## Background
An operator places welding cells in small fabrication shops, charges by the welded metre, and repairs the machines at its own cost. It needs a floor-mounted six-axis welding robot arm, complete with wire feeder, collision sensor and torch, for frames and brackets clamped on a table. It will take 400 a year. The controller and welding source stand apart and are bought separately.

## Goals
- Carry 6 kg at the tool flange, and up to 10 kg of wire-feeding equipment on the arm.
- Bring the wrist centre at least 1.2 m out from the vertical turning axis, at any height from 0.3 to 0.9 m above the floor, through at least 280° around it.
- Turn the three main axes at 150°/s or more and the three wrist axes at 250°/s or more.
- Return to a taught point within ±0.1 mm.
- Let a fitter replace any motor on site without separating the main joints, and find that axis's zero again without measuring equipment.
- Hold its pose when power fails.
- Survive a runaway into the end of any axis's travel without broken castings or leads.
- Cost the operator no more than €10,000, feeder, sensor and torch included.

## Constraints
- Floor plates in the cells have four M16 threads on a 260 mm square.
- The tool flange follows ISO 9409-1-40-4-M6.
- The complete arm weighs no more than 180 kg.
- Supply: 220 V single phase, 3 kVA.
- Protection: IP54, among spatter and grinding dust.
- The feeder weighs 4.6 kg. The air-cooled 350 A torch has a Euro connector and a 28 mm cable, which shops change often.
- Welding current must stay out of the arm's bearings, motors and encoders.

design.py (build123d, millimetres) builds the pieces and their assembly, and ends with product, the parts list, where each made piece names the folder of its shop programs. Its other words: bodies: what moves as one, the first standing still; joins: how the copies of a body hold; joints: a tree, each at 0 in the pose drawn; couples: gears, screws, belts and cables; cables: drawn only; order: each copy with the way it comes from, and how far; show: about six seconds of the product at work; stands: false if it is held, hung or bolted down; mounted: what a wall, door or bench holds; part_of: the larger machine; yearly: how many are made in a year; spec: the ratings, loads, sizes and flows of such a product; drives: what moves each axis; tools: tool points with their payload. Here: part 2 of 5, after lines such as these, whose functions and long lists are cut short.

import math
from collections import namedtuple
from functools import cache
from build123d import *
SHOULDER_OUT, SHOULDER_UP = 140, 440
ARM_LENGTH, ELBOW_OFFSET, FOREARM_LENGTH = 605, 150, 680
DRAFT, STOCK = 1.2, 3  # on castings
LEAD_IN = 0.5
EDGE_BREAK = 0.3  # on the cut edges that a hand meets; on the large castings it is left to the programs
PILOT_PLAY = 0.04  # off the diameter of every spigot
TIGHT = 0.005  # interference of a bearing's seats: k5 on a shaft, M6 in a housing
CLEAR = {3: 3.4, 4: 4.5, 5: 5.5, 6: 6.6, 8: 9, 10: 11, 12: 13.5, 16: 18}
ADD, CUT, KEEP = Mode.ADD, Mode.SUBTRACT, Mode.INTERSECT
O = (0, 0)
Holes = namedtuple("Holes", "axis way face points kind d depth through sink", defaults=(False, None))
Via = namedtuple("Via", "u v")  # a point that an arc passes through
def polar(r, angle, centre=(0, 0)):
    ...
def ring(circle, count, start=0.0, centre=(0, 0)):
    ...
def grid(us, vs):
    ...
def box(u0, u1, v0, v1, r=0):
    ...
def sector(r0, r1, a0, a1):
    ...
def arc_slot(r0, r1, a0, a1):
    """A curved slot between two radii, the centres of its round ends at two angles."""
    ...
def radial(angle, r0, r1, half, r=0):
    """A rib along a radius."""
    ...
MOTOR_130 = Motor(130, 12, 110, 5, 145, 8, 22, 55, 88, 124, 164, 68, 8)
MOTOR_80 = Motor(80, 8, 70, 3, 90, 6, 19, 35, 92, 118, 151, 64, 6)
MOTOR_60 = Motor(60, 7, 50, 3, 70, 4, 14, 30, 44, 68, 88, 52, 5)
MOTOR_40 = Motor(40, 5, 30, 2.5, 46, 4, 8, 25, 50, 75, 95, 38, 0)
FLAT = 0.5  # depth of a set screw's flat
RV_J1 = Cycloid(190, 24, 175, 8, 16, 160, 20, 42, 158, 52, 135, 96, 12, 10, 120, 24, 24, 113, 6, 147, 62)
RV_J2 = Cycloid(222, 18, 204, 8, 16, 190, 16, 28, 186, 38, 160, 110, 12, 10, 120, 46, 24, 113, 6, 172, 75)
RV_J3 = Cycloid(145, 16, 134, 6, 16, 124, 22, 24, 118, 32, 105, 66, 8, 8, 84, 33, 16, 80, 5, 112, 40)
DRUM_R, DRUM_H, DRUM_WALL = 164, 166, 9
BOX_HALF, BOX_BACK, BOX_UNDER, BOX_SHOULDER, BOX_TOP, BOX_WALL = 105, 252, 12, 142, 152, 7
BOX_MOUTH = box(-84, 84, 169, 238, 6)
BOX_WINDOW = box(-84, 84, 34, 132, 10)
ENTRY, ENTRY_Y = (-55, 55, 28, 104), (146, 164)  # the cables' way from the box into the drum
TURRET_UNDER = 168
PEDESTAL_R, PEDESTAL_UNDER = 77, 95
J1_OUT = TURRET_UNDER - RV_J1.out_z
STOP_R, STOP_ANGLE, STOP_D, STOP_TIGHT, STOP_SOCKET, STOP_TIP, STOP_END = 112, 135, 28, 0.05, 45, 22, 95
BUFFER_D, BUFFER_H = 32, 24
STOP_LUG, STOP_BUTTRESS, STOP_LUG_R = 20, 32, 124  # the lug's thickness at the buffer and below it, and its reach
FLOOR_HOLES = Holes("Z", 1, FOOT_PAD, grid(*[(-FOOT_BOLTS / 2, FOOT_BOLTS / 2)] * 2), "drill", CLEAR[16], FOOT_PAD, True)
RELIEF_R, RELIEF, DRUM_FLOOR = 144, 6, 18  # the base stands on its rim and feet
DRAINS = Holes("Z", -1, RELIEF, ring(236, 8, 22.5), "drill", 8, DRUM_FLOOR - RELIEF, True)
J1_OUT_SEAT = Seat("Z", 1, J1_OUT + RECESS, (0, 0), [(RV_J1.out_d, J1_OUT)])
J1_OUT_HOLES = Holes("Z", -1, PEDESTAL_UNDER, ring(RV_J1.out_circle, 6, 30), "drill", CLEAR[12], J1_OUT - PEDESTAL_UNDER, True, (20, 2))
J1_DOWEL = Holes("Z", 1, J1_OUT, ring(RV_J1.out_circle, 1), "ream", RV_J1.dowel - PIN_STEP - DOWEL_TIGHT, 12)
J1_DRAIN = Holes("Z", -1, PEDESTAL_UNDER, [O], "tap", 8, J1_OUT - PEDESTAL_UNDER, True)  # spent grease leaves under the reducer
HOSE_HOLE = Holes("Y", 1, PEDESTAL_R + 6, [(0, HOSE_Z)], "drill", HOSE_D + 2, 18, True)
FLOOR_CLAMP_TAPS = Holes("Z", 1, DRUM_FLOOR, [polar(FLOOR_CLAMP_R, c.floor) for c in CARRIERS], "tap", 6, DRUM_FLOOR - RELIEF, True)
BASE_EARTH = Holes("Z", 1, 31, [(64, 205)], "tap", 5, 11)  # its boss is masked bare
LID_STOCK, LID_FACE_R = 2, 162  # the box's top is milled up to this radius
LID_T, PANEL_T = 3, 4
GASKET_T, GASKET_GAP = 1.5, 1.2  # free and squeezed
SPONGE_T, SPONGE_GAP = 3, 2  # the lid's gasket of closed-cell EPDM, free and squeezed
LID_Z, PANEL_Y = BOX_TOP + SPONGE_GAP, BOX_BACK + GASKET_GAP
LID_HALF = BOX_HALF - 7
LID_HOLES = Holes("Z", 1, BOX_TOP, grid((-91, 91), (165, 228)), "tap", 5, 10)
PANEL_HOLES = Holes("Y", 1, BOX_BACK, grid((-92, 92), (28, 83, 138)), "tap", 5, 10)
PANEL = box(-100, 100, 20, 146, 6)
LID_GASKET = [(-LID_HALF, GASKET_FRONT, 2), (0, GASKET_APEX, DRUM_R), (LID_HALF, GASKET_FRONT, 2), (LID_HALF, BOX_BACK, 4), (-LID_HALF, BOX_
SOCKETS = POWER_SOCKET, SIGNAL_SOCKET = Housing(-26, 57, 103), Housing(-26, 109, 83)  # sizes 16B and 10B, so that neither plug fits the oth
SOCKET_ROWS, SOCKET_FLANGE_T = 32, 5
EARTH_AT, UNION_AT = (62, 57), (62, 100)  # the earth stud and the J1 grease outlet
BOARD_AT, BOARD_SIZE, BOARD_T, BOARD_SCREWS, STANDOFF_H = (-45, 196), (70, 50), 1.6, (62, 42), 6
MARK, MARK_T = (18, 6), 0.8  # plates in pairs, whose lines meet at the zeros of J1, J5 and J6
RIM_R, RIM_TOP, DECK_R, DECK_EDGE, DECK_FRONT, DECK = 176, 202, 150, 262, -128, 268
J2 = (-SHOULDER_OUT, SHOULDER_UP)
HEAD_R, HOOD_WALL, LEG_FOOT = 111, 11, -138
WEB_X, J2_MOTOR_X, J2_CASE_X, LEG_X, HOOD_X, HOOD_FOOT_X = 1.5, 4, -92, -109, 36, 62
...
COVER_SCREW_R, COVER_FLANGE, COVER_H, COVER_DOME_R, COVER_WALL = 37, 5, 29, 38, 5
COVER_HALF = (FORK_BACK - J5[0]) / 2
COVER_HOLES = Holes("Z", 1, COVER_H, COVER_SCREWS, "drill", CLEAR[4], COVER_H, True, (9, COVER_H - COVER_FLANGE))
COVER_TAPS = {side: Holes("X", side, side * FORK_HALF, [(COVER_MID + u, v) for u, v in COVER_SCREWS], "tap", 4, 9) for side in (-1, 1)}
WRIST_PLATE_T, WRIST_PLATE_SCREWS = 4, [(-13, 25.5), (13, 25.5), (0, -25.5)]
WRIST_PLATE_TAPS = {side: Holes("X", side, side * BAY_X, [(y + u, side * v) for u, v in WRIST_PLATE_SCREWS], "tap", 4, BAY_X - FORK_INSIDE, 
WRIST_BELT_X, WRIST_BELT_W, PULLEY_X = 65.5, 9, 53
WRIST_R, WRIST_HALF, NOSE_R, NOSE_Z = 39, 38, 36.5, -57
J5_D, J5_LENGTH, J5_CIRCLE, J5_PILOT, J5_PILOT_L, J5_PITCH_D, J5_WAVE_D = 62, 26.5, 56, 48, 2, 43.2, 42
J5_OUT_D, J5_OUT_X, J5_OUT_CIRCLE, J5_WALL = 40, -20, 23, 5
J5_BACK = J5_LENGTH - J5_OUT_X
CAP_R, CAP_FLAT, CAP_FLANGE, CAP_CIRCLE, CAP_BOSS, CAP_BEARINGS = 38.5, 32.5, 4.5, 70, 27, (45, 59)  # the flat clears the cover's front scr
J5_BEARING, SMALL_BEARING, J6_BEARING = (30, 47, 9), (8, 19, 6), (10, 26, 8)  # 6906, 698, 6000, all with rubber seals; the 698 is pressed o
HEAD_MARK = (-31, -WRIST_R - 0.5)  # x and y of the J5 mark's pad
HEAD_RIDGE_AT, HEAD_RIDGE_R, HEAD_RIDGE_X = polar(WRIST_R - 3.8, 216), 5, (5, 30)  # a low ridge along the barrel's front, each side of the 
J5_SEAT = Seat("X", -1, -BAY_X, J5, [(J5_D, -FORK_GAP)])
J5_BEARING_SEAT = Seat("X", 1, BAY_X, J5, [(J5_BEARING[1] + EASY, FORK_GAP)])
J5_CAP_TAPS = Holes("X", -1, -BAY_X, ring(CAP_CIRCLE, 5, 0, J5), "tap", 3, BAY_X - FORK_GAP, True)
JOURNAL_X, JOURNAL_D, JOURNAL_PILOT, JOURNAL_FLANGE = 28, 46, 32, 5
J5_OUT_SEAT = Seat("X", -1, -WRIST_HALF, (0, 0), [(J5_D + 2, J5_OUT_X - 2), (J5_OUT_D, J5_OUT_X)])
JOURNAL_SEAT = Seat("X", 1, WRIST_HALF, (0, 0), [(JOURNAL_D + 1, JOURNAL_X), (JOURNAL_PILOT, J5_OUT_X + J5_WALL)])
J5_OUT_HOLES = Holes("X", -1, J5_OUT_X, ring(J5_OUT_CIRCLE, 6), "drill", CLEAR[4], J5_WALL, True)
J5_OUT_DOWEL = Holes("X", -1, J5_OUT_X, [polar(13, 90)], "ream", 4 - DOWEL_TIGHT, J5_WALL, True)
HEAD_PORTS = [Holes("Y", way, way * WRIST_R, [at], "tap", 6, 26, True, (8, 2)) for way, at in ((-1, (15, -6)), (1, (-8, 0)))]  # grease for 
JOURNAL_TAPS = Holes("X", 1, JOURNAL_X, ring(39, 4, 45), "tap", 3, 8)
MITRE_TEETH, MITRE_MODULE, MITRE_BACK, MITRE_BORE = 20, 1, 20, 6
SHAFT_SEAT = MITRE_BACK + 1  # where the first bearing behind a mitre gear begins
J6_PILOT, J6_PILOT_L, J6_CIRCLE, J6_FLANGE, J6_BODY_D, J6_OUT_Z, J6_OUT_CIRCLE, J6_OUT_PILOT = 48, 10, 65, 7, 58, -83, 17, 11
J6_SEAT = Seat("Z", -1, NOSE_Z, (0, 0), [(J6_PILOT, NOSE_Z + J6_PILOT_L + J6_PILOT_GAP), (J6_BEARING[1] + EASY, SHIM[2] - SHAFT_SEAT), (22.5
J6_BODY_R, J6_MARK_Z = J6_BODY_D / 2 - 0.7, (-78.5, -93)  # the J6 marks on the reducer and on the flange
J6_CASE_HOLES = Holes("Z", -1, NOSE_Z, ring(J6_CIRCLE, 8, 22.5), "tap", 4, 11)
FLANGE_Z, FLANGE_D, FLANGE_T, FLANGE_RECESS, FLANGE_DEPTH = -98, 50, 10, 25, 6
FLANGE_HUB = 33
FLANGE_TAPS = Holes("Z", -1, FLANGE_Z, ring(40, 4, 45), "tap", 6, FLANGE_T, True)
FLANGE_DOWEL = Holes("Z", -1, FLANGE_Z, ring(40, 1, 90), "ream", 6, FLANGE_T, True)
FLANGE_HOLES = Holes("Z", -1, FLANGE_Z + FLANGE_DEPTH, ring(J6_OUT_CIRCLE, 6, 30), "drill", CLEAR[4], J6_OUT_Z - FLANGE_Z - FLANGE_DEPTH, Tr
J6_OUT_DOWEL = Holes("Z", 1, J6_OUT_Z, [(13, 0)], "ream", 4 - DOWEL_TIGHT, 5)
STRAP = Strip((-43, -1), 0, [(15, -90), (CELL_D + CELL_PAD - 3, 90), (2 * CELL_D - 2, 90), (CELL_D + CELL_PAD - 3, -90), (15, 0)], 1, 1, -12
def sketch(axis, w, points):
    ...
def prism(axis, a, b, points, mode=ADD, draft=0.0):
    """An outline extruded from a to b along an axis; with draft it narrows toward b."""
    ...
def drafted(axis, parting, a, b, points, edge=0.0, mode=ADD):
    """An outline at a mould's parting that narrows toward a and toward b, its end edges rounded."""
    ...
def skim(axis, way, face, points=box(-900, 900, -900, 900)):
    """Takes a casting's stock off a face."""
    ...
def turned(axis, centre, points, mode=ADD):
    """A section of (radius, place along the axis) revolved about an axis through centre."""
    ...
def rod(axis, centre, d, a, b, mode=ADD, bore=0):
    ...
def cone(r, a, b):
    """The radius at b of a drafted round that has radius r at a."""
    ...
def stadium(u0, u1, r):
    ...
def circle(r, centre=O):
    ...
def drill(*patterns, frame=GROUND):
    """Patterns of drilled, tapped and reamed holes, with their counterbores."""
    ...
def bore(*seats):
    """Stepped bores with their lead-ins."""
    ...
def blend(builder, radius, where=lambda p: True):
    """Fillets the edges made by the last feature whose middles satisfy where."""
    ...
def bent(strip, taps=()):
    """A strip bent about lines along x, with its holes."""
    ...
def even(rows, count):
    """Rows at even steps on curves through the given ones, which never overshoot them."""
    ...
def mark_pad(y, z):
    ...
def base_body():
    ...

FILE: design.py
@cache
def base_room():
    wall, top = DRUM_R - DRUM_WALL, DRUM_H + STOCK
    with BuildPart() as room:
        turned("Z", O, [(0, J1_OUT + STOCK), (RV_J1.out_d / 2 - 4, J1_OUT + STOCK), (RV_J1.out_d / 2 - 3, J1_OUT_SEAT.face + STOCK), (PEDESTAL_R, J1_OUT_SEAT.face + STOCK),
                        (PEDESTAL_R + 7, DRUM_FLOOR, 8), (wall, DRUM_FLOOR, 8), (cone(wall, BOX_UNDER, top), top), (0, top)])
        for thick, high in ((STOP_LUG, STOP_END + BUFFER_H), (STOP_BUTTRESS, STOP_END - 4)):
            prism("Z", DRUM_FLOOR, high, radial(STOP_ANGLE + 180, PEDESTAL_R - 6, STOP_LUG_R, thick / 2, 4), CUT)
        with BuildPart() as bay:
            prism("Z", BOX_UNDER + BOX_WALL, BOX_TOP - 15, box(BOX_WALL - BOX_HALF + 1, BOX_HALF - BOX_WALL - 1, 100, BOX_BACK - 14, 8), draft=DRAFT)
            fillet(bay.edges().group_by(Axis.Z)[0], 4)
            fillet(bay.edges().group_by(Axis.Z)[-1], 5)
            rod("Z", O, 2 * DRUM_R, 0, DRUM_H, CUT)
            turned("Z", BASE_EARTH.points[0], [(0, BOX_UNDER), (10, BOX_UNDER), (8, BASE_EARTH.face), (0, BASE_EARTH.face)], CUT)
        prism("Z", BOX_TOP - 20, BOX_TOP + LID_STOCK, BOX_MOUTH)
        prism("Y", BOX_BACK - 20, BOX_BACK + STOCK, BOX_WINDOW)
        prism("Y", 125, 175, box(*ENTRY, 15))
        turned("Z", O, [(0, -STOCK), (RELIEF_R + 2, -STOCK), (RELIEF_R, RELIEF, 4), (PEDESTAL_R - 4, RELIEF, 8), (PEDESTAL_R - 10, PEDESTAL_UNDER, 6), (0, PEDESTAL_UNDER)])
    return room.part


def make_base():
    with BuildPart() as base:
        add(base_body())
        add(base_room(), mode=CUT)
        skim("Z", -1, 0)
        skim("Z", 1, DRUM_H)
        skim("Z", 1, J1_OUT_SEAT.face, circle(PEDESTAL_R + 9))
        skim("Y", 1, BOX_BACK)
        skim("Z", 1, BOX_TOP, sector(LID_FACE_R, 2 * BOX_BACK, 45, 135))
        bore(J1_OUT_SEAT)
        drill(FLOOR_HOLES, DRAINS, J1_OUT_HOLES, J1_DOWEL, J1_DRAIN, HOSE_HOLE, FLOOR_CLAMP_TAPS, BASE_EARTH, LID_HOLES, PANEL_HOLES)
    return base.part


def upright_front(inset=0.0):
    """Where the upright's front begins on the rim, and where it runs into the head."""
    foot = (LEG_FOOT + 4 + inset * 1.13, RIM_TOP - 8)
    reach = math.dist(foot, J2)
    angle = math.degrees(math.atan2(foot[1] - J2[1], foot[0] - J2[0]) - math.acos((HEAD_R - inset) / reach))
    return foot, polar(HEAD_R - inset, angle, J2)


def upright_side():
    foot, tangent = upright_front()
    return [foot, (DUCT[1], foot[1]), (DUCT[1], DUCT[3]), polar(HEAD_R, 6, J2), Via(*polar(HEAD_R, 110, J2)), tangent]


def j2_recess(stock=0.0):
    """The machined face that the J2 reducer sits on: all above a step, and a round that dips below it."""
    r, step = J2_RECESS_R - stock, J2_STEP + stock
    half = math.sqrt(r ** 2 - (SHOULDER_UP - step) ** 2)
    return [(-270, step), (J2[0] - half, step), Via(J2[0], J2[1] - r), (J2[0] + half, step), (0, step), (0, 570), (-270, 570)]


def gland_pad():
    return sector(PLATE[0] - 4, PLATE[1], EYE_ANGLE - 8, PLATE[3])


def horn():
    """Its two end faces, its inner face clear of the reducer, and its foot in the duct's top."""
    (front_in, front_out), (rear_in, rear_out) = ([polar(reach, angle, at) for reach in (-8, 17)] for at, (angle, _) in zip(HORN_SEATS, HORN_ENDS))
    foot = DUCT[3] - 2
    return [(*front_in, 2), front_out, (front_out[0] + 2, foot), (rear_out[0], foot), (*rear_out, 3), (*rear_in, 2), (*polar(J2_RECESS_R + 3, 300, J2), 30)]


@cache
def turret_body():
    (foot, tangent), (inner_foot, inner_tangent) = upright_front(), upright_front(HOOD_WALL)
    hood = [foot, inner_foot, inner_tangent, Via(*polar(HEAD_R - HOOD_WALL, 150, J2)), polar(HEAD_R - HOOD_WALL, 80, J2), polar(HEAD_R, 80, J2), Via(*polar(HEAD_R, 150, J2)), tangent]
    with BuildPart() as turret:
        with BuildPart() as table:
            turned("Z", O, [(0, TURRET_UNDER - STOCK), (RIM_R, TURRET_UNDER - STOCK), (RIM_R, RIM_TOP - 1, 5), (0, RIM_TOP + 12)])
            with BuildPart() as deck:
                corner = math.sqrt(DECK_R ** 2 - (DECK_FRONT + 2) ** 2)
                prism("Z", RIM_TOP - 4, DECK_EDGE + 1, [(0, DECK_FRONT), (corner, DECK_FRONT + 2), Via(0, DECK_R), (-corner, DECK_FRONT + 2)])
                fillet([e for e in deck.edges().filter_by(Axis.Z) if abs(e.center().X) > 1], 14)
                fillet(deck.edges().group_by(Axis.Z)[-1], 6)
            blend(table, 5)
        with BuildPart() as upright:
            prism("X", 0, LEG_X, upright_side(), draft=DRAFT)
            fillet([e for e in upright.edges().group_by(Axis.X)[0] if e.center().Y < LEG_FOOT], 6)
            prism("X", LEG_X, J2_CASE_X - STOCK, j2_recess(2), CUT, DRAFT)
            prism("X", 0, WEB_X, upright_side())
            with BuildPart() as lip:
                prism("X", WEB_X, HOOD_FOOT_X, hood, draft=DRAFT)
                prism("Y", -280, 0, [(HOOD_FOOT_X, RIM_TOP - 10), (HOOD_X, SHOULDER_UP - 50, 200), (HOOD_X, 580), (90, 580), (90, RIM_TOP - 10)], CUT)
                fillet([e for e in lip.edges() if e.length > 25 and min(v.X for v in e.vertices()) > HOOD_X - 1], 4)
            turned("X", J2, [(0, 0), (J2_PAD_R + 2, 0), (J2_PAD_R, J2_MOTOR_X + STOCK), (0, J2_MOTOR_X + STOCK)])
            prism("Z", SHOULDER_UP + 68, 580, [(HOOD_X + 9, -180), (-MOTOR_ROOM, -58), (60, -58)], CUT)
            prism("Z", DECK_EDGE, 580, box(-MOTOR_ROOM, 100, -MOTOR_ROOM, 100, 10), CUT)
        drafted("X", 0, -20, 5, [(-171, RIM_TOP - 8), (foot[0] + 12, foot[1]), (tangent[0] + 18, tangent[1] - 4), (tangent[0] + 3, tangent[1] - 4)], 4)  # rib
        blend(turret, 4, lambda p: p.Z > RIM_TOP + 20 and abs(p.X + 7.5) > 12)
        prism("X", -MOTOR_ROOM - 8, DUCT_X - STOCK, box(DUCT[0] - 3, DUCT[1] + 3, DUCT[2] - 9, DUCT[3] + 3, 8), draft=DRAFT)
        prism("X", *HORN_X, horn(), draft=DRAFT)
        prism("X", EYE_PAD_X, DUCT_X - STOCK, box(EYE_PAD_Y - EYE_PAD_HALF, EYE_PAD_Y + EYE_PAD_HALF, DUCT[3] - 4, DUCT_EYE.face + STOCK, 3), draft=DRAFT)
        lug = math.degrees(math.atan2(ARM_EYES[1][1], ARM_EYES[1][0]))
        prism("X", -MOTOR_ROOM, J2_CASE_X - STOCK, [(*polar(v, lug + 90, polar(u, lug, ZERO_LUG)), r) for u, v, r in box(-18, ARM_EYE_R, -ARM_EYE_R, ARM_EYE_R, 8)], draft=DRAFT)
        prism("Z", DECK_EDGE - 4, DECK + STOCK, J1_PAD)
        prism("Z", DECK_EDGE - 4, DECK, gland_pad())
        for centre in EYE_HOLES.points:
            rod("Z", centre, EYE_BOSS, DECK_EDGE - 4, DECK + STOCK)
        for port in (J1_NIPPLE, J1_VENT):
            rod("Z", port.points[0], 18 if port is J1_NIPPLE else 22, DECK_EDGE - 4, port.face)
        turned("Z", J2_NIPPLE.points[0], [(0, J2_NIPPLE.face - 4), (9, J2_NIPPLE.face - 4), (6, J2_NIPPLE.face), (0, J2_NIPPLE.face)])
        prism("Z", RIM_TOP - 4, RIM_PAD_TOP, arc_slot(*RIM_PAD))
        mark_pad(*TURRET_MARK)
    return turret.part


@cache
def turret_room():
    under, case, motor = TURRET_UNDER - STOCK, RV_J1.pilot / 2 - STOCK, MOTOR_130.pilot / 2 - STOCK
    ledge, ledge_top = TRACK_LEDGE
    with BuildPart() as room:
        with BuildPart():  # the ring for the cables, the hollow upright and the duct
            turned("Z", O, [(99, under), (ledge, under), (ledge, ledge_top, 4), (141, ledge_top + 6, 6), (141, 251, 8), (88, 251, 8), (88, 208, 6), (99, 198, 4)])
            prism("Z", under, DECK, box(-150, 150, -150, DECK_FRONT + 11), CUT)
            prism("X", LEG_X + HOOD_WALL, WEB_X - 12, [(-112, 236, 6), (-84, 236, 6), (-84, 332, 8), (-140, 322, 30), (-196, 336, 8), (-137, 228, 8)])
            for centre, r in ((J2, J2_RECESS_R), (CHECK_HOLE.points[0], CHECK_HOLE.d / 2)):  # a full wall stays round the reducer's recess and the check hole
                rod("X", centre, 2 * (r + HOOD_WALL), LEG_X, J2_CASE_X + HOOD_WALL, CUT)
            prism("X", -120, DUCT_X + 16, box(DUCT[0] + DUCT_WALL, DUCT[1] - DUCT_WALL, DUCT[2] + DUCT_WALL, DUCT[3] - DUCT_WALL, 8))
            prism("X", -95, -125, box(-90, -30, 212, 250, 8))
            prism("X", DUCT_X + 20, DUCT_X - STOCK, duct_mouth())
            for angle, half in ((EYE_ANGLE, 11), *RING_RIBS):
                prism("Z", under, DECK, radial(angle, 70, 150, half), CUT)
            prism("Z", under, TURRET_UNDER + STOP_SOCKET + 9, radial(STOP_ANGLE, 70, 150, STOP_D / 2 + 12), CUT)
            prism("Z", DECK, DECK - 20, arc_slot(*PLATE_WINDOW))
        turned("Z", O, [(0, under), (case, under), (case, J1_CASE_SEAT.steps[0][1] - STOCK), (70, J1_CASE_SEAT.steps[0][1] - STOCK), (70, 198), (78, 208), (78, 244, 2), (motor, 244), (motor, DECK + STOCK), (0, DECK + STOCK)])
        rod("Z", (0, J1_NIPPLE.points[0][1] - 6), 20, 228, 244)
        with BuildPart():  # the grease room behind the J2 motor
            turned("X", J2, [(0, J2_CASE_X + 26), (97, J2_CASE_X + 26, 8), (97, -22, 8), (0, -22)])
            prism("X", -100, 0, [(-80, 320), (0, 320), (0, 560), (-126, 560), (-126, 497, 8), (-80, 497, 8)], CUT)
            rod("X", J2, RV_J2.pilot - 2 * STOCK, J2_CASE_X - STOCK, J2_CASE_SEAT.steps[0][1] - STOCK)
            rod("X", J2, 126, J2_CASE_X, -40)
            rod("X", J2, 2 * motor, -40, J2_MOTOR_X + STOCK)
    return room.part


def duct_mouth():
    return box(DUCT[0] + 12, DUCT[1] - 12, DUCT[2] + 12, DUCT[3] - 12, 22)


def make_turret():
    with BuildPart() as turret:
        add(turret_body())
        add(turret_room(), mode=CUT)
        skim("Z", -1, TURRET_UNDER)
        skim("Z", 1, DECK, box(1 - MOTOR_ROOM, MOTOR_ROOM, 1 - MOTOR_ROOM, MOTOR_ROOM, 20))
        prism("X", J2_CASE_X, LEG_X - 1, j2_recess(), CUT)
        skim("X", 1, J2_MOTOR_X, circle(J2_PAD_R + 4, J2))
        skim("X", -1, DUCT_X)
        for centre in EYE_HOLES.points:
            skim("Z", 1, DECK, circle(EYE_BOSS / 2 + 1, centre))
        skim("Z", 1, DUCT_EYE.face, box(DUCT_X - 1, EYE_STEP_X, *DUCT[:2]))
        bore(J1_CASE_SEAT, J1_MOTOR_SEAT, J2_CASE_SEAT, J2_MOTOR_SEAT, STOP_SEAT)
        drill(J1_CASE_HOLES, J1_MOTOR_HOLES, J2_CASE_HOLES, J2_MOTOR_HOLES, J2_NIPPLE, J2_DRAIN, J1_NIPPLE, J1_VENT, EYE_HOLES, PLATE_HOLES, DUCT_HOLES)
        drill(TURRET_CLAMP_TAPS, ZERO_LUG_HOLE, CHECK_HOLE, DUCT_EYE)
        for place in J2_BUFFERS:
            drill(BUFFER_TAP, frame=place)
    return turret.part


def arm_section(inner, outer, half):
    """Half of the lower arm's section: nearly flat inside, crowned outside."""
    return [(inner, 0), (inner - half * 0.025, half, ARM_EDGE), (outer + half * ARM_CROWN, half, ARM_EDGE), (outer, 0)]


def arm_core_section(inner, outer, half):
    side = outer + half * ARM_CROWN
    return [(outer, 0), (side, -half, ARM_EDGE), (inner, -half, ARM_EDGE), (inner, half, ARM_EDGE), (side, half, ARM_EDGE)]


def arm_pad():
    z = ARM_PAD_HOLE.points[0][1]
    return box(-26, 22, z - 12, z + 10, 10)


@cache
def arm_body():
    with BuildPart() as arm:
        halves = [(z, arm_section(*row)) for z, *row in even(ARM_ROWS, 22)]
        loft([sketch("Z", z, half + [(x, -y, r) for x, y, r in half[2:0:-1]]) for z, half in halves])
        for (z, half), way in ((halves[0], -1), (halves[-1], 1)):
            revolve(sketch("Z", z, half), Axis((0, 0, z), (way, 0, 0)), 180)
        for rv, seat, floor in ((RV_J2, J2_OUT_SEAT, J2_OUT_X), (RV_J3, J3_OUT_SEAT, J3_OUT_X)):
            rod("X", seat.centre, rv.out_d + 7, floor - 8, seat.face + STOCK)
        for y, z in ARM_EYES:
            lug = [polar(96, LUG_ANGLE), (*polar(LUG_R, LUG_ANGLE), 5), (56, 122), (52, 90)]
            prism("X", *LUG_X, [(math.copysign(u, y), *rest) for u, *rest in lug])
            rod("X", (y, z), 2 * ARM_EYE_R, LUG_X[0] - 10, ARM_EYE_X + STOCK)
        prism("X", -78, ARM_PAD_X + STOCK, arm_pad(), draft=DRAFT)
    return arm.part


@cache
def arm_room():
    with BuildPart() as room:
        loft([sketch("Z", z, arm_core_section(*row)) for z, *row in even(ARM_ROOM, 16)])
        for centre, r, floor in ARM_POCKETS:
            turned("X", centre, [(0, floor), (r, floor, 3), (r + 2, floor - 60), (0, floor - 60)])
        for rv, seat, floor in ((RV_J2, J2_OUT_SEAT, J2_OUT_X), (RV_J3, J3_OUT_SEAT, J3_OUT_X)):
            rod("X", seat.centre, rv.out_d - 2 * STOCK, floor + STOCK, seat.face + STOCK)
            turned("X", seat.centre, [(0, floor - ARM_WELL[1]), (ARM_WELL[0] / 2, floor - ARM_WELL[1], 3), (ARM_WELL[0] / 2, floor + STOCK), (0, floor + STOCK)])
    return room.part


def make_lower_arm():
    with BuildPart() as arm:
        add(arm_body())
        add(arm_room(), mode=CUT)
        skim("X", 1, J2_OUT_SEAT.face, circle(RV_J2.out_d / 2 + 6))
        skim("X", 1, J3_OUT_SEAT.face, circle(RV_J3.out_d / 2 + 6, J3))
        for centre in ARM_EYES:
            skim("X", 1, ARM_EYE_X, circle(ARM_EYE_R + 1, centre))
        skim("X", 1, ARM_PAD_X)
        bore(J2_OUT_SEAT, J3_OUT_SEAT)
        drill(J2_OUT_HOLES, J3_OUT_HOLES, J2_DOWEL, J3_DOWEL, *ARM_EYE_HOLES, ARM_PAD_HOLE, ARM_CLIP_TAP, ELBOW_EXIT_TAP, ARM_EARTH, *ARM_OUTLETS)
    return arm.part

@cache
def elbow_body():
    top, side, (y, z) = ELBOW_OFFSET + CASING_R + STOCK, CASING_R - 1, ZERO_PIN
    case, floor = J3_CASE_X - STOCK, J3_MOTOR_X - STOCK
    with BuildPart() as elbow:
        turned("X", O, [(0, case), (cone(BARREL_R, 0, case), case), (BARREL_R, 0), (cone(BARREL_R, 0, BARREL_END), BARREL_END, 4), (MOTOR_WELL + 1.5, BARREL_END, 3),
                        (MOTOR_WELL, floor, 2), (J3_PAD_R + 1, floor, 2), (J3_PAD_R, J3_MOTOR_X + STOCK), (0, J3_MOTOR_X + STOCK)])
        with BuildPart():  # neck
            drafted("X", 0, *NECK_X, [(-30, 30, 6), (40, 30, 6), (CASING_BACK - 3, 128, 6), (-66, 128, 6), (-70, 84, 8), (-46, 52, 6)], 4)
            rod("X", O, 2 * BARREL_R - 14, -50, 50, CUT)
        blend(elbow, 3.5)
        with BuildPart():  # the J4 casing: round at the front, square-shouldered behind
            prism("Y", CASING_FRONT - 6, CASING_BACK + 6, [(-side, ELBOW_OFFSET), Via(0, ELBOW_OFFSET - side), (side, ELBOW_OFFSET), (side, top, 9), (-side, top, 9)])
            turned("Y", J4, [(0, CASING_FRONT - 6), (side - 0.5, CASING_FRONT - 6), (side - 0.2, -92, 20), (side + 28, -56), (side + 28, CASING_BACK + 6), (0, CASING_BACK + 6)], KEEP)
            drafted("X", 0, -CASING_R, CASING_R, box(CASING_FRONT - STOCK, CASING_BACK + STOCK, 0, top), mode=KEEP)
        blend(elbow, 3.5)
        prism("X", 0, CASING_R + STOCK, box(BELT_BOX[0] - 3, BELT_BOX[1] + 4, ELBOW_OFFSET - BELT_BOX_HALF - 3, ELBOW_OFFSET + BELT_BOX_HALF + 3, 5), draft=DRAFT)
        drafted("X", 0, *ELBOW_LUG_X, [(y - 14, -60), (y - 12, z - 12, 11), (y + 12, z - 12, 11), (y + 14, -60)], 2)
        blend(elbow, 3)
    return elbow.part


@cache
def elbow_room():
    case, motor, unit, body = RV_J3.pilot / 2 - STOCK, MOTOR_80.pilot / 2 - STOCK, J4_D / 2 - STOCK, J4_BODY_D / 2 - 2
    seat = J3_CASE_SEAT.steps[0][1] - STOCK
    with BuildPart() as room:
        turned("X", O, [(0, J3_CASE_X - STOCK), (case, J3_CASE_X - STOCK), (case, seat), (48, seat), (48, J3_MOTOR_X - 20, 6), (motor, J3_MOTOR_X - 20), (motor, J3_MOTOR_X + STOCK), (0, J3_MOTOR_X + STOCK)])
        turned("Y", J4, [(0, CASING_FRONT - 4), (unit, CASING_FRONT - 4), (unit, J4_CASE_Y - STOCK), (body, J4_CASE_Y - STOCK), (body, J4_CASE_Y + 17),
                         (CASING_ROOM, J4_CASE_Y + 17, 6), (CASING_ROOM, CASING_BACK + 4), (0, CASING_BACK + 4)])
        prism("X", NECK_X[0] + 10, NECK_X[1] - 10, box(-48, 26, BARREL_R + 1, ELBOW_OFFSET - 20, 8))
    return room.part


def make_elbow_housing():
    with BuildPart() as elbow:
        add(elbow_body())
        add(elbow_room(), mode=CUT)
        skim("X", -1, J3_CASE_X, circle(BARREL_R + 1))
        skim("X", 1, J3_MOTOR_X, circle(J3_PAD_R + 3))
        skim("X", 1, CASING_R, box(-60, 0, BARREL_R + 20, 210))
        skim("Y", -1, CASING_FRONT)
        skim("Y", 1, CASING_BACK, circle(85, J4))
        skim("Z", 1, ELBOW_OFFSET + CASING_R)
        prism("X", CASING_R, 30, BELT_WINDOW, CUT)
        bore(J3_CASE_SEAT, J3_MOTOR_SEAT, J4_SEAT)
        drill(J3_CASE_HOLES, J3_MOTOR_HOLES, ELBOW_LUG_HOLE, J3_PLUG, WELL_DRAIN, J4_CASE_HOLES, TUBE_HOLES, BACK_HOLES, BRACKET_HOLES, BELT_BOX_TAPS)
    return elbow.part


def ribs(y0, r0, y1, r1):
    """Four ribs along a tube, drafted and rounded, from radius r0 at y0 to r1 at y1."""
    for angle in range(0, 360, 90):
        ends = [[(*polar(w, angle + 90, polar(r, angle)), edge) for r, w, edge in ((30, -RIB_W / 2 - 2, 0), (top, -RIB_W / 2, 3), (top, RIB_W / 2, 3), (30, RIB_W / 2 + 2, 0))] for top in (r0, r1)]
        loft([sketch("Y", y0, ends[0]), sketch("Y", y1, ends[1])], ruled=True)


TUBE_SPIGOT, FORE_SPIGOT = (J4_D - PILOT_PLAY, 5), (SLEEVE_PILOT - PILOT_PLAY, 4)  # diameter, length


def spigot_cut(face, d, length):
    """What the machining takes from round a spigot that stands out toward +y."""
    r, end = d / 2, face + length
    turned("Y", O, [(0, end), (r - LEAD_IN, end), (r, end - LEAD_IN), (r, face), (70, face), (70, end + 6), (0, end + 6)], CUT)


@cache
def tube_body():
    back, (collar, front), (d, length) = CASING_FRONT - TUBE_FLANGE, COLLAR_Y, TUBE_SPIGOT
    face, end = CASING_FRONT + 2, CASING_FRONT + length + 2
    with BuildPart() as tube:
        turned("Y", O, [(0, end + 4), (d / 2 + 2, end), (d / 2 + 3, face + 1.5), (TUBE_RIM_R, face), (TUBE_RIM_R, back, 1.5), (TUBE_R, back, 1.5), (TUBE_R, collar, 2), (COLLAR_R, collar, 2), (COLLAR_R, front - 1.5), (0, front - 6)])
        ribs(back + 3, RIB_R, collar - 3, RIB_R - 2)
    return tube.part


@cache
def tube_room():
    with BuildPart() as room:
        rod("Y", O, 2 * TUBE_BORE, CASING_FRONT + TUBE_SPIGOT[1] + 7, COLLAR_Y[1] - 7)
    return room.part


def tube_rim():
    """The flange's turned rim with both edges broken, from its face backward; the cut runs out behind it."""
    r, back, c = TUBE_FLANGE_R, CASING_FRONT - TUBE_FLANGE, EDGE_BREAK
    return [(r - c, CASING_FRONT), (r, CASING_FRONT - c), (r, back + c), (r - c - 1, back - 1)]


def collar_edge():
    """The cut that breaks the collar's front edge, from air to air."""
    return [(COLLAR_R - EDGE_BREAK - 1, COLLAR_Y[1] - 1), (COLLAR_R + 1, COLLAR_Y[1] + EDGE_BREAK + 1)]


def make_j4_tube():
    with BuildPart() as tube:
        add(tube_body())
        add(tube_room(), mode=CUT)
        spigot_cut(CASING_FRONT, *TUBE_SPIGOT)
        turned("Y", O, [(TUBE_RIM_R + 1, CASING_FRONT), *tube_rim(), (TUBE_RIM_R + 1, tube_rim()[-1][1])], CUT)
        skim("Y", -1, COLLAR_Y[1])
        turned("Y", O, [*collar_edge(), (COLLAR_R + 1, COLLAR_Y[1] - 1)], CUT)
        bore(TUBE_SEAT)
        drill(TUBE_FLANGE_HOLES, TUBE_KEY_HOLES, TUBE_ZERO)
    return tube.part


def fork_gap(stock=0.0):
    return [(stock - FORK_GAP, J5[0] - 60), (stock - FORK_GAP, FORK_THROAT - stock, 10), (FORK_GAP - stock, FORK_THROAT - stock, 10), (FORK_GAP - stock, J5[0] - 60)]


def cap_recess():
    """Room for the flange of the J5 bearing cap, with a mill's round corners."""
    r, flat, corner = CAP_R + 0.5, CAP_FLAT + 0.5, 10
    angle = 180 - math.degrees(math.acos((flat - corner) / (r - corner)))
    sides = [[polar(corner, 180, centre), Via(*polar(corner, side * (angle + 180) / 2, centre)), polar(r, side * angle, J5)] for side in (-1, 1) for centre in [polar(r - corner, side * angle, J5)]]
    return [*sides[0], Via(*polar(r, 0, J5)), *sides[1][::-1]]


@cache
def forearm_body():
    front, (d, length), side = SLEEVE_Y - FORE_FLANGE, FORE_SPIGOT, FORK_HALF + STOCK
    face, end = SLEEVE_Y + 2, SLEEVE_Y + length + 2
    with BuildPart() as fore:
        turned("Y", O, [(0, end), (d / 2 + 2, end), (d / 2 + 3, face), (TUBE_FLANGE_R - 1, face), (TUBE_FLANGE_R - 1, front, 2), (FORE_R, front, 3), (FORE_R, FORK_BACK), (0, FORK_BACK)])
        with BuildPart():
            prism("X", -side, side, stadium(J5[0], FORK_BACK, FORK_R))
            drafted("Z", 0, -FORK_R, FORK_R, box(-side, side, J5[0] - 50, FORK_BACK + 50), mode=KEEP)
            for way in (-1, 1):
                prism("Z", way * FORK_R, 0, fork_gap(2), CUT, DRAFT)
        blend(fore, 2.5)
        ribs(front + 3, RIB_R - 1, FORK_BACK, FORK_R - 0.5)
        x, z = FORK_MARK
        prism("Z", z, z - 3, box(x - MARK[1] / 2 - 1, x + MARK[1] / 2 + 1, J5[0] - MARK[0] / 2 - 1, J5[0] + MARK[0] / 2 + 1, 1))
    return fore.part


@cache
def forearm_room():
    end, side = SLEEVE_Y + FORE_SPIGOT[1] + 2, FORK_HALF + STOCK
    with BuildPart() as room:
        turned("Y", O, [(0, end), (22, end), (22, SLEEVE_Y - 6), (FORE_BORE, SLEEVE_Y - 22, 10), (FORE_BORE, FORK_BACK), (0, FORK_BACK)])
        prism("X", -FORK_INSIDE, FORK_INSIDE, [(FORK_THROAT + 8, -36, 6), (FORK_BACK + 30, -36, 30), (FORK_BACK + 30, 36, 30), (FORK_THROAT + 8, 36, 6)])
        prism("X", -side, side, MOTOR_WINDOW)
    return room.part


def make_forearm():
    with BuildPart() as fore:
        add(forearm_body())
        add(forearm_room(), mode=CUT)
        spigot_cut(SLEEVE_Y, *FORE_SPIGOT)
        prism("Z", -FORK_R - 1, FORK_R + 1, fork_gap(), CUT)
        for side in (-1, 1):
            skim("X", side, side * FORK_HALF, box(J5[0] - 50, FORK_BACK + 50, -50, 50))
            prism("X", side * BAY_X, side * FORK_HALF, stadium(J5[0], FORK_BACK, BAY_R), CUT)
        prism("X", -BAY_X, -FORK_HALF, cap_recess(), CUT)
        bore(J5_SEAT, J5_BEARING_SEAT)
        drill(FORE_HOLES, FORE_DOWEL, FORE_ZERO, J5_CAP_TAPS, *COVER_TAPS.values(), *WRIST_PLATE_TAPS.values())
    return fore.part


def domed(section):
    """A cover's half section (across, up) run along its straight and round both ends."""
    whole = [(-p[0], *p[1:]) for p in section[-2:0:-1]] + section[1:-1]
    prism("X", -COVER_HALF, COVER_HALF, whole)
    for side in (-1, 1):
        revolve(sketch("X", side * COVER_HALF, section), Axis((side * COVER_HALF, 0, 0), (0, 0, -side)), 180)


@cache
def cover_body():
    with BuildPart() as cover:
        domed([(0, -2), (FORK_R, -2), (FORK_R - 0.3, COVER_FLANGE, 1.5), (COVER_DOME_R, COVER_FLANGE, 1.5), (COVER_DOME_R - 2, COVER_H, 19), (0, COVER_H)])
    return cover.part


@cache
def cover_room():
    with BuildPart() as room:
        domed([(0, -2), (BAY_R + 1, -2), (BAY_R, COVER_H - COVER_WALL, 13), (0, COVER_H - COVER_WALL)])
    return room.part


def make_wrist_cover():  # bedded in liquid sealant, as are the plates on turret and elbow
    with BuildPart() as cover:
        add(cover_body())
        add(cover_room(), mode=CUT)
        skim("Z", -1, 0)
        chamfer(cover.faces().sort_by(Axis.Z)[0].outer_wire().edges(), EDGE_BREAK)
        drill(COVER_HOLES)
    return cover.part


@cache
def head_body():
    side, end = WRIST_HALF + 2.5, NOSE_Z - 2.5
    with BuildPart() as head:
        rod("X", O, 2 * WRIST_R, -side, side)
        turned("Z", O, [(0, -4), (NOSE_R - 9, -4), (NOSE_R - 5, -26, 20), (NOSE_R, NOSE_Z + 17, 12), (NOSE_R, end), (0, end)])
        blend(head, 3)
        (a, b), r = HEAD_RIDGE_X, HEAD_RIDGE_R
        for way in (-1, 1):
            turned("X", HEAD_RIDGE_AT, [(0, way * a), (r - 2, way * a), (r, way * (a + 4)), (r, way * (b - 4)), (r - 2, way * b), (0, way * b)])
        x, y = HEAD_MARK
        prism("Y", y, y + 3, box(-side, x + MARK[1] / 2 + 1, -MARK[0] / 2 - 1, MARK[0] / 2 + 1))
        drafted("Y", 0, -WRIST_R - 1, WRIST_R + 1, box(-side, side, end, WRIST_R + 5), mode=KEEP)
    return head.part


@cache
def head_room():
    side = WRIST_HALF + 2.5
    with BuildPart() as room:
        turned("X", O, [(0, -side), (J5_D / 2 - 2, -side), (J5_D / 2 - 3, J5_OUT_X - 5), (0, J5_OUT_X - 5)])
    return room.part


def make_wrist_head():
    with BuildPart() as head:
        add(head_body())
        add(head_room(), mode=CUT)
        for side in (-1, 1):
            skim("X", side, side * WRIST_HALF)
        skim("Z", -1, NOSE_Z)
        bore(J5_OUT_SEAT, JOURNAL_SEAT, J6_SEAT)
        drill(J5_OUT_HOLES, J5_OUT_DOWEL, JOURNAL_TAPS, J6_CASE_HOLES, *HEAD_PORTS)
    return head.part


# ================================================================ sheet, turned and milled pieces
def socket_screws(s, centre=O):
    return [(centre[0] + u / 2, centre[1] + v / 2) for u, v in grid((-s.span, s.span), (-SOCKET_ROWS, SOCKET_ROWS))]


def socket_cut(s, centre=O):
    (x, z), wide, high = centre, s.span / 2 - 10.5, 17.5
    return box(x - wide, x + wide, z - high, z + high, 2)


def board_screws(centre=(0, 0)):
    return [(centre[0] + u / 2, centre[1] + v / 2) for u, v in grid(*[(-n, n) for n in BOARD_SCREWS])]


def cleared(holes, face, thick):
    """The clearance holes in a plate that screws into these tapped holes pass."""
    return Holes(holes.axis, holes.way, face, holes.points, "drill", CLEAR[holes.d], thick, True)


SOCKET_TAPS = Holes("Y", 1, PANEL_Y + PANEL_T, [p for s in SOCKETS for p in socket_screws(s, s[:2])], "tap", 4, PANEL_T, True)
EARTH_TAP = Holes("Y", 1, PANEL_Y + PANEL_T, [EARTH_AT], "tap", 6, PANEL_T, True)  # masked bare on both faces
UNION_TAP = Holes("Y", 1, PANEL_Y + PANEL_T, [UNION_AT], "tap", 10, PANEL_T, True)
GLAND_TAPS = Holes("Z", 1, DECK + PLATE_T, GLANDS + [CONDUIT_AT], "tap", 16, PLATE_T, True)  # M16 x 1.5
JUNCTION_TAPS = Holes("Y", 1, CASING_BACK + BACK_T, ring(JUNCTION_CIRCLE, 4, 45, J4), "tap", 4, BACK_T, True)
J4_MOTOR_TAPS = Holes("Y", 1, BELT_BOX[1] + J4_PLATE_T, ring(MOTOR_60.circle, 4, 45, (J4_MOTOR_X, 0)), "tap", 4, J4_PLATE_T, True)
WRIST_MOTOR_TAPS = Holes("Z", 1, WRIST_PLATE_T, ring(MOTOR_40.circle, 2, 45), "tap", 4, WRIST_PLATE_T, True)
CAP_FACE = BAY_X + CAP_FLANGE
CAP_HOLES = Holes("Z", 1, CAP_FACE, ring(CAP_CIRCLE, 5), "drill", CLEAR[3], CAP_FLANGE, True)
CAP_CASE_HOLES = Holes("Z", 1, CAP_FACE, ring(J5_CIRCLE, 10, 18), "drill", CLEAR[3], CAP_FACE - J5_BACK, True)
JOURNAL_HOLES = Holes("Z", 1, JOURNAL_X + JOURNAL_FLANGE, JOURNAL_TAPS.points, "drill", CLEAR[3], JOURNAL_FLANGE, True)
WRIST_PULLEY_HUB, WRIST_PULLEY_L, J4_PULLEY_HUB, J4_PULLEY_L, J4_PULLEY_Y = (18, 7), 18, (42, 10), 26, J4_BELT_Y - 8
WRIST_PULLEY_GRIP = Holes("X", 1, WRIST_PULLEY_HUB[0] / 2, [(0, 4)], "tap", 3, 5.3, True)
J4_PULLEY_GRIP = Holes("X", 1, J4_PULLEY_HUB[0] / 2, [(0, J4_PULLEY_L - 5)], "tap", 5, 8.4, True)
SHAFT_END = PULLEY_X + WRIST_PULLEY_L
J5_SHIM, J5_WAVE_HUB = (8, 11.5, 1), (32.5, CAP_BEARINGS[0] - 1)  # the J5 pulley sits with its hub outward, on a shim ring
J5_SHAFT_END = CAP_BEARINGS[1] + J5_SHIM[2] + WRIST_PULLEY_L
SMALL_SEAT_R, SMALL_BORE = (SMALL_BEARING[1] - TIGHT) / 2, 16
GUIDE_Y = (J4_OUT_Y - SLEEVE_WALL, J4_SHAFT_END + 4)

# Shafts: (diameter, from, to) along z, and their flats (diameter, from, to, depth).
SLIDE, DRIVE_FLAT = 0.02, 1  # off the diameter where a hub slides on; depth of the flat that drives the J6 wave generator
GEAR_END, PULLEY_END = (MITRE_BORE - SLIDE, 8, MITRE_BACK), (8 - SLIDE, PULLEY_X + 0.5, SHAFT_END)
GEAR_FLAT, PULLEY_FLAT = (MITRE_BORE, 8, MITRE_BACK - 1, FLAT), (8, PULLEY_X + 1, SHAFT_END, FLAT)
J5_SHAFT = ([(8 - SLIDE, *J5_WAVE_HUB), (11, J5_WAVE_HUB[1], CAP_BEARINGS[0]), (8 + TIGHT, *CAP_BEARINGS), (8 - SLIDE, CAP_BEARINGS[1] + 0.5, J5_SHAFT_END)],
            [(8, J5_WAVE_HUB[0], J5_WAVE_HUB[0] + 7, FLAT), (8, J5_SHAFT_END - 9, J5_SHAFT_END, FLAT)])
CROSS_SHAFT = [GEAR_END, (11, MITRE_BACK, SHAFT_SEAT), (8 + TIGHT, SHAFT_SEAT, PULLEY_X), PULLEY_END], [GEAR_FLAT, PULLEY_FLAT]
J6_SHAFT = [GEAR_END, (10 + TIGHT, MITRE_BACK, 29), (14, 29, 39), (10 + TIGHT, 39, 47.5), (8 - SLIDE, 47.5, 58)], [GEAR_FLAT, (8, 48, 58, DRIVE_FLAT)]
J6_SHAFT_TAP = Holes("Z", 1, J6_SHAFT[0][-1][2], [O], "tap", 3, 8)


def make_box_lid():  # what hangs under it is stud-welded on, so that no hole lets water in
    with BuildPart() as lid:
        prism("Z", LID_Z, LID_Z + LID_T, box(-LID_HALF, LID_HALF, 136, PANEL_Y + PANEL_T, 4))
        rod("Z", (0, 0), 2 * DRUM_R - 3, LID_Z, LID_Z + LID_T, CUT)
        drill(cleared(LID_HOLES, LID_Z + LID_T, LID_T))
    return lid.part


def make_connector_panel():
    with BuildPart() as panel:
        prism("Y", PANEL_Y, PANEL_Y + PANEL_T, PANEL)
        for s in SOCKETS:
            prism("Y", PANEL_Y, PANEL_Y + PANEL_T, socket_cut(s, s[:2]), CUT)
        drill(cleared(PANEL_HOLES, PANEL_Y + PANEL_T, PANEL_T), SOCKET_TAPS, EARTH_TAP, UNION_TAP)
    return panel.part


def gasket(outline, opening, screws, thick=GASKET_T):
    with BuildPart() as frame:
        prism("Z", 0, thick, outline)
        prism("Z", 0, thick, opening, CUT)
        drill(cleared(screws._replace(axis="Z", way=1), thick, thick))
    return frame.part


def make_lid_gasket():
    return gasket(LID_GASKET, BOX_MOUTH, LID_HOLES, SPONGE_T)


def make_panel_gasket():
    return gasket(PANEL, BOX_WINDOW, PANEL_HOLES)


def make_battery_strap():
    with BuildPart() as strap:
        bent(STRAP)
    return strap.part


def make_battery_board():
    with BuildPart() as board:
        prism("Z", 0, BOARD_T, box(-BOARD_SIZE[0] / 2, BOARD_SIZE[0] / 2, -BOARD_SIZE[1] / 2, BOARD_SIZE[1] / 2))
        drill(Holes("Z", 1, BOARD_T, board_screws(), "drill", 3.2, BOARD_T, True))
    return board.part


def make_gland_plate():
    with BuildPart() as plate:
        prism("Z", DECK, DECK + PLATE_T, sector(*PLATE))
        fillet(plate.edges().filter_by(Axis.Z), 3)
        drill(cleared(PLATE_HOLES, DECK + PLATE_T, PLATE_T), GLAND_TAPS)
    return plate.part


def make_duct_cover():
    with BuildPart() as cover:
        prism("X", DUCT_X, DUCT_X - PANEL_T, box(*DUCT, 5))
        drill(cleared(DUCT_HOLES, DUCT_X - PANEL_T, PANEL_T), Holes("X", -1, DUCT_X - PANEL_T, [DUCT_MID], "drill", HARNESS_THREAD + 0.5, PANEL_T, True))
    return cover.part


def stop_pin_section():
    r, tip, top, shoulder = (STOP_D + STOP_TIGHT) / 2, STOP_TIP / 2, TURRET_UNDER + STOP_SOCKET, STOP_END + BUFFER_H
    return [(0, STOP_END), (tip - 1, STOP_END), (tip, STOP_END + 1), (tip, shoulder), (r, shoulder), (r, top - 3), (r - 1, top), (0, top)]


def make_j1_stop_pin():
    with BuildPart() as pin:
        turned("Z", O, stop_pin_section())
    return pin.part


def make_j3_stop():  # four of the reducer's case screws hold it
    inner, outer, half = RV_J3.nose_d / 2 + 1, RV_J3.d / 2 + 1.5, 3 * 180 / RV_J3.count + 7
    with BuildPart() as plate:
        prism("Z", 0, J3_STOP_T, sector(inner, outer, -half, half))
        prism("Z", 0, J3_STOP_T, sector(inner + 3, J3_STOP_R, -J3_STOP_TAB[1], J3_STOP_TAB[0]))
        drill(J3_STOP_HOLES)
    return plate.part


def make_elbow_cover():
    with BuildPart() as cover:
        rod("Y", J4, 2 * CASING_R, CASING_BACK, CASING_BACK + BACK_T, bore=JUNCTION_HOLE)
        drill(cleared(BACK_HOLES, CASING_BACK + BACK_T, BACK_T), JUNCTION_TAPS)
    return cover.part


def belt_box_outline():
    return [(CASING_R, -BELT_BOX_HALF), (BELT_BOX_END, -BELT_BOX_HALF, 4), (BELT_BOX_END, BELT_BOX_HALF, 4), (CASING_R, BELT_BOX_HALF)]


def belt_room():
    return box(CASING_R + BELT_WALL, BELT_BOX_END - 7, -BELT_ROOM, BELT_ROOM, 7)


def make_belt_box():
    with BuildPart() as case:
        prism("Y", *BELT_BOX, belt_box_outline())
        prism("Y", BELT_BOX[0] + 5, BELT_BOX[1], belt_room(), CUT)
        prism("X", CASING_R, CASING_R + 2 * BELT_WALL, BELT_PORT, CUT)
        drill(BELT_BOX_HOLES, J4_PLATE_HOLES, HOOD_SIDE_TAP)
    return case.part


def slots(axis, a, b, centres, d, travel=PLATE_TRAVEL):
    for u, v in centres:
        prism(axis, a, b, box(u - (travel + d) / 2, u + (travel + d) / 2, v - d / 2, v + d / 2, d / 2), CUT)


def make_j4_motor_plate():
    a, b = BELT_BOX[1], BELT_BOX[1] + J4_PLATE_T
    with BuildPart() as plate:
        prism("Y", a, b, box(CASING_R + 2, BELT_BOX_END, -BELT_BOX_HALF, BELT_BOX_HALF, 4))
        rod("Y", (J4_MOTOR_X, 0), MOTOR_60.pilot + 0.2, a, b, CUT)
        slots("Y", a, b, J4_PLATE_HOLES.points, CLEAR[4])  # the motor slides to tension the belt
        prism("Y", a, b, TAB_NOTCH, CUT)
        drill(J4_MOTOR_TAPS, HOOD_TAPS)
    return plate.part


HOOD_TAB = (BELT_BOX_END, BELT_BOX_END + HOOD_T + 0.4, -8, 8)
TAB_NOTCH = box(BELT_BOX_END - PLATE_TRAVEL / 2 - 0.5, HOOD_TAB[1], HOOD_TAB[2] - 1, HOOD_TAB[3] + 1, 1)  # in the motor plate, which slides past the cover's tab
HOOD_TAB_HOLE = cleared(HOOD_SIDE_TAP, HOOD_TAB[1], HOOD_T + 0.5)
HOOD_HOLES = cleared(HOOD_TAPS, HOOD_Y + HOOD_T, HOOD_T)
PLUG_SLOT_HALF, PLUG_SLOT_END = (11.5, 7), HOOD_END - 9  # at its mouth and its end: the edges lean 3 degrees, for the mould's shut-off
PLUG_SLOT = [(J4_MOTOR_X - PLUG_SLOT_HALF[0], HOOD_Y), (J4_MOTOR_X + PLUG_SLOT_HALF[0], HOOD_Y), (J4_MOTOR_X + PLUG_SLOT_HALF[1], PLUG_SLOT_END, 3), (J4_MOTOR_X - PLUG_SLOT_HALF[1], PLUG_SLOT_END, 3)]

def hood_cup(inset):
    x0, x1, half = CASING_R + 0.5 + inset, BELT_BOX_END - inset, BELT_BOX_HALF - inset
    with BuildPart() as cup:
        prism("Y", HOOD_Y, HOOD_END - inset, [(x0, -half, 18 - inset), (x1, -half, 26 - inset), (x1, half, 26 - inset), (x0, half, 18 - inset)], draft=1)
        fillet(cup.edges().group_by(Axis.Y)[-1], 15 - inset)
    return cup.part


@cache
def hood_body():
    with BuildPart() as hood:
        add(hood_cup(0))
        prism("Y", HOOD_Y, HOOD_Y + HOOD_T, box(J4_MOTOR_X + 10, BELT_BOX_END, -BELT_BOX_HALF, BELT_BOX_HALF, 4))
        prism("Y", HOOD_Y, HOOD_Y + HOOD_T, box(BELT_BOX_END - 1, *HOOD_TAB[1:]))
    return hood.part


@cache
def hood_moulding():
    with BuildPart() as hood:
        add(hood_body())
        add(hood_cup(HOOD_T), mode=CUT)
        prism("Y", HOOD_Y, HOOD_Y - 14, box(*HOOD_TAB), draft=0.6)
        prism("Z", -BELT_BOX_HALF - 1, -30, PLUG_SLOT, CUT)
        slots("Y", HOOD_Y, HOOD_HOLES.face, HOOD_HOLES.points, HOOD_HOLES.d)  # the tab ties the cover to the belt box, and the motor plate slides under it
    return hood.part


def make_j4_motor_cover():
    with BuildPart() as hood:
        add(hood_moulding())
        drill(HOOD_TAB_HOLE)
    return hood.part


MARK_LINE = 0.2, 0.3  # wide, deep


def make_zero_mark():
    with BuildPart() as mark:
        prism("Z", 0, MARK_T, box(-MARK[0] / 2, MARK[0] / 2, -MARK[1] / 2, MARK[1] / 2, 0.5))
        prism("Z", MARK_T, MARK_T - MARK_LINE[1], box(-MARK_LINE[0] / 2, MARK_LINE[0] / 2, 0.5 - MARK[1] / 2, MARK[1] / 2 - 0.5), CUT)
    return mark.part


def mark_angle(r):
    """The angle that a mark spans when it is rolled to that radius."""
    return math.degrees(MARK[0] / (r + MARK_T / 2))


def rolled_mark(r):
    half = MARK[1] / 2
    with BuildPart() as mark:
        revolve(sketch("X", 0, box(-half, half, r, r + MARK_T)), Axis.Y, mark_angle(r))
        with Locations(Rot(0, mark_angle(r) / 2, 0) * Pos(0, 0, r + MARK_T)):
            Box(MARK_LINE[0], MARK[1] - 1, 2 * MARK_LINE[1], mode=CUT)
    return mark.part


def make_wrist_mark():
    return rolled_mark(J6_BODY_R)


def make_flange_mark():
    return rolled_mark(FLANGE_D / 2)


def make_wrist_motor_plate():
    with BuildPart() as plate:
        prism("Z", 0, WRIST_PLATE_T, box(-22, 22, 0.2 - BAY_R, BAY_R - 0.2, 3))
        rod("Z", (0, 0), MOTOR_40.pilot + 0.2, 0, WRIST_PLATE_T, CUT)
        slots("Z", 0, WRIST_PLATE_T, WRIST_PLATE_SCREWS, CLEAR[4])
        drill(WRIST_MOTOR_TAPS)
    return plate.part


def sleeve_section():
    c, flange, seat, pilot = LEAD_IN, SLEEVE_Y + SLEEVE_FLANGE, SLEEVE_SEAT / 2, (J4_OUT_PILOT - PILOT_PLAY) / 2
    shoulder, floor = SLEEVE_SHOULDER, J4_OUT_Y - SLEEVE_WALL
    return [(GUIDE_SEAT / 2, J4_OUT_Y), (pilot - c, J4_OUT_Y), (pilot, J4_OUT_Y - c), (pilot, J4_OUT_Y - 4), (seat - 2, J4_OUT_Y - 4), (seat - 2, J4_BEARING_Y + 6), (seat, J4_BEARING_Y + 2),
            (seat, shoulder), (J4_SEAL[0] / 2 - 1.5, shoulder), (J4_SEAL[0] / 2, shoulder - 3), (J4_SEAL[0] / 2, flange),
            (COLLAR_R - EDGE_BREAK, flange), (COLLAR_R, flange - EDGE_BREAK), (COLLAR_R, SLEEVE_Y + EDGE_BREAK), (COLLAR_R - EDGE_BREAK, SLEEVE_Y),
            (SLEEVE_PILOT / 2 + c, SLEEVE_Y), (SLEEVE_PILOT / 2, SLEEVE_Y + c), (SLEEVE_PILOT / 2, SLEEVE_Y + 5), (SLEEVE_BORE / 2, SLEEVE_Y + 5), (SLEEVE_BORE / 2, floor), (GUIDE_SEAT / 2, floor)]


def make_j4_sleeve():
    with BuildPart() as sleeve:
        turned("Y", (0, 0), sleeve_section())
        drill(SLEEVE_TAPS, SLEEVE_HOLES, SLEEVE_DOWEL, J4_OUT_DOWEL, SLEEVE_ZERO)
    return sleeve.part


def make_cable_guide():  # keeps the wrist leads off the fast hollow shaft
    with BuildPart() as guide:
        rod("Y", (0, 0), GUIDE_D, *GUIDE_Y, bore=GUIDE_D - 2)
    return guide.part


def housed_bearings(a, b):
    """The bore of a cartridge from b back to a, with a 698 bearing at each end."""
    r, wide, c = SMALL_SEAT_R, SMALL_BEARING[2], 0.3
    return [(r + c, b), (r, b - c), (r, b - wide), (SMALL_BORE / 2, b - wide), (SMALL_BORE / 2, a + wide), (r, a + wide)]


def cap_section():
    (start, end), pilot, step = CAP_BEARINGS, (J5_PILOT - PILOT_PLAY) / 2, J5_D / 2 - 0.25
    return [(SMALL_SEAT_R, start), (pilot - LEAD_IN, start), (pilot, start + LEAD_IN), (pilot, J5_BACK), (step, J5_BACK), (step, BAY_X), (CAP_R, BAY_X), (CAP_R, CAP_FACE),
            (CAP_BOSS / 2, CAP_FACE), (CAP_BOSS / 2, end)] + housed_bearings(start, end)


def make_j5_bearing_cap():
    with BuildPart() as cap:
        turned("Z", (0, 0), cap_section())
        prism("Z", BAY_X, CAP_FACE, box(-CAP_R - 1, -CAP_FLAT, -CAP_R, CAP_R), CUT)
        drill(CAP_HOLES, CAP_CASE_HOLES)
    return cap.part


CLIP_GROOVE = (28.6, BAY_X, 1.6)  # DIN 471 30 x 1.5: diameter, where it begins, width


def journal_section(groove=True):
    pilot, flange, seat, (root, at, wide) = (JOURNAL_PILOT - PILOT_PLAY) / 2, JOURNAL_X + JOURNAL_FLANGE, (J5_BEARING[0] + TIGHT) / 2, CLIP_GROOVE
    return [(SMALL_SEAT_R, SHAFT_SEAT), (pilot - LEAD_IN, SHAFT_SEAT), (pilot, SHAFT_SEAT + LEAD_IN), (pilot, JOURNAL_X), (JOURNAL_D / 2, JOURNAL_X), (JOURNAL_D / 2, flange),
            (seat + 1.4, flange), (seat + 1.4, FORK_GAP), (seat, FORK_GAP), *([(seat, at), (root / 2, at), (root / 2, at + wide), (seat, at + wide)] if groove else []),
            (seat, PULLEY_X - LEAD_IN), (seat - LEAD_IN, PULLEY_X)] + housed_bearings(SHAFT_SEAT, PULLEY_X)


def make_j5_journal():
    with BuildPart() as journal:
        turned("Z", (0, 0), journal_section())
        drill(JOURNAL_HOLES)
    return journal.part


def shaft_section(steps):
    c, points = 0.3, [(d / 2, z) for d, a, b in steps for z in (a, b)]
    (r0, a), (r1, b) = points[0], points[-1]
    return [(0, a), (r0 - c, a), (r0, a + c), *points[1:-1], (r1, b - c), (r1 - c, b), (0, b)]


def shaft(steps, flats, *taps):
    with BuildPart() as piece:
        turned("Z", (0, 0), shaft_section(steps))
        for d, a, b, deep in flats:
            prism("Z", a, b, box(d / 2 - deep, d, -d, d), CUT)
        if taps:
            drill(*taps)
    return piece.part


def make_j5_shaft():
    return shaft(*J5_SHAFT)


def make_cross_shaft():
    return shaft(*CROSS_SHAFT)


def make_j6_shaft():
    return shaft(*J6_SHAFT, J6_SHAFT_TAP)


def flange_section():
    pilot, r, recess, c = (J6_OUT_PILOT - PILOT_PLAY) / 2, FLANGE_D / 2, FLANGE_RECESS / 2, LEAD_IN
    return [(0, J6_OUT_Z + 1.8), (pilot - c, J6_OUT_Z + 1.8), (pilot, J6_OUT_Z + 1.8 - c), (pilot, J6_OUT_Z), (FLANGE_HUB / 2, J6_OUT_Z), (FLANGE_HUB / 2, FLANGE_Z + FLANGE_T), (r, FLANGE_Z + FLANGE_T),
            (r, FLANGE_Z + c), (r - c, FLANGE_Z), (recess + c, FLANGE_Z), (recess, FLANGE_Z + c), (recess, FLANGE_Z + FLANGE_DEPTH), (0, FLANGE_Z + FLANGE_DEPTH)]


def make_tool_flange():
    with BuildPart() as flange:
        turned("Z", (0, 0), flange_section())
        drill(FLANGE_TAPS, FLANGE_DOWEL, FLANGE_HOLES, J6_OUT_DOWEL)
    return flange.part
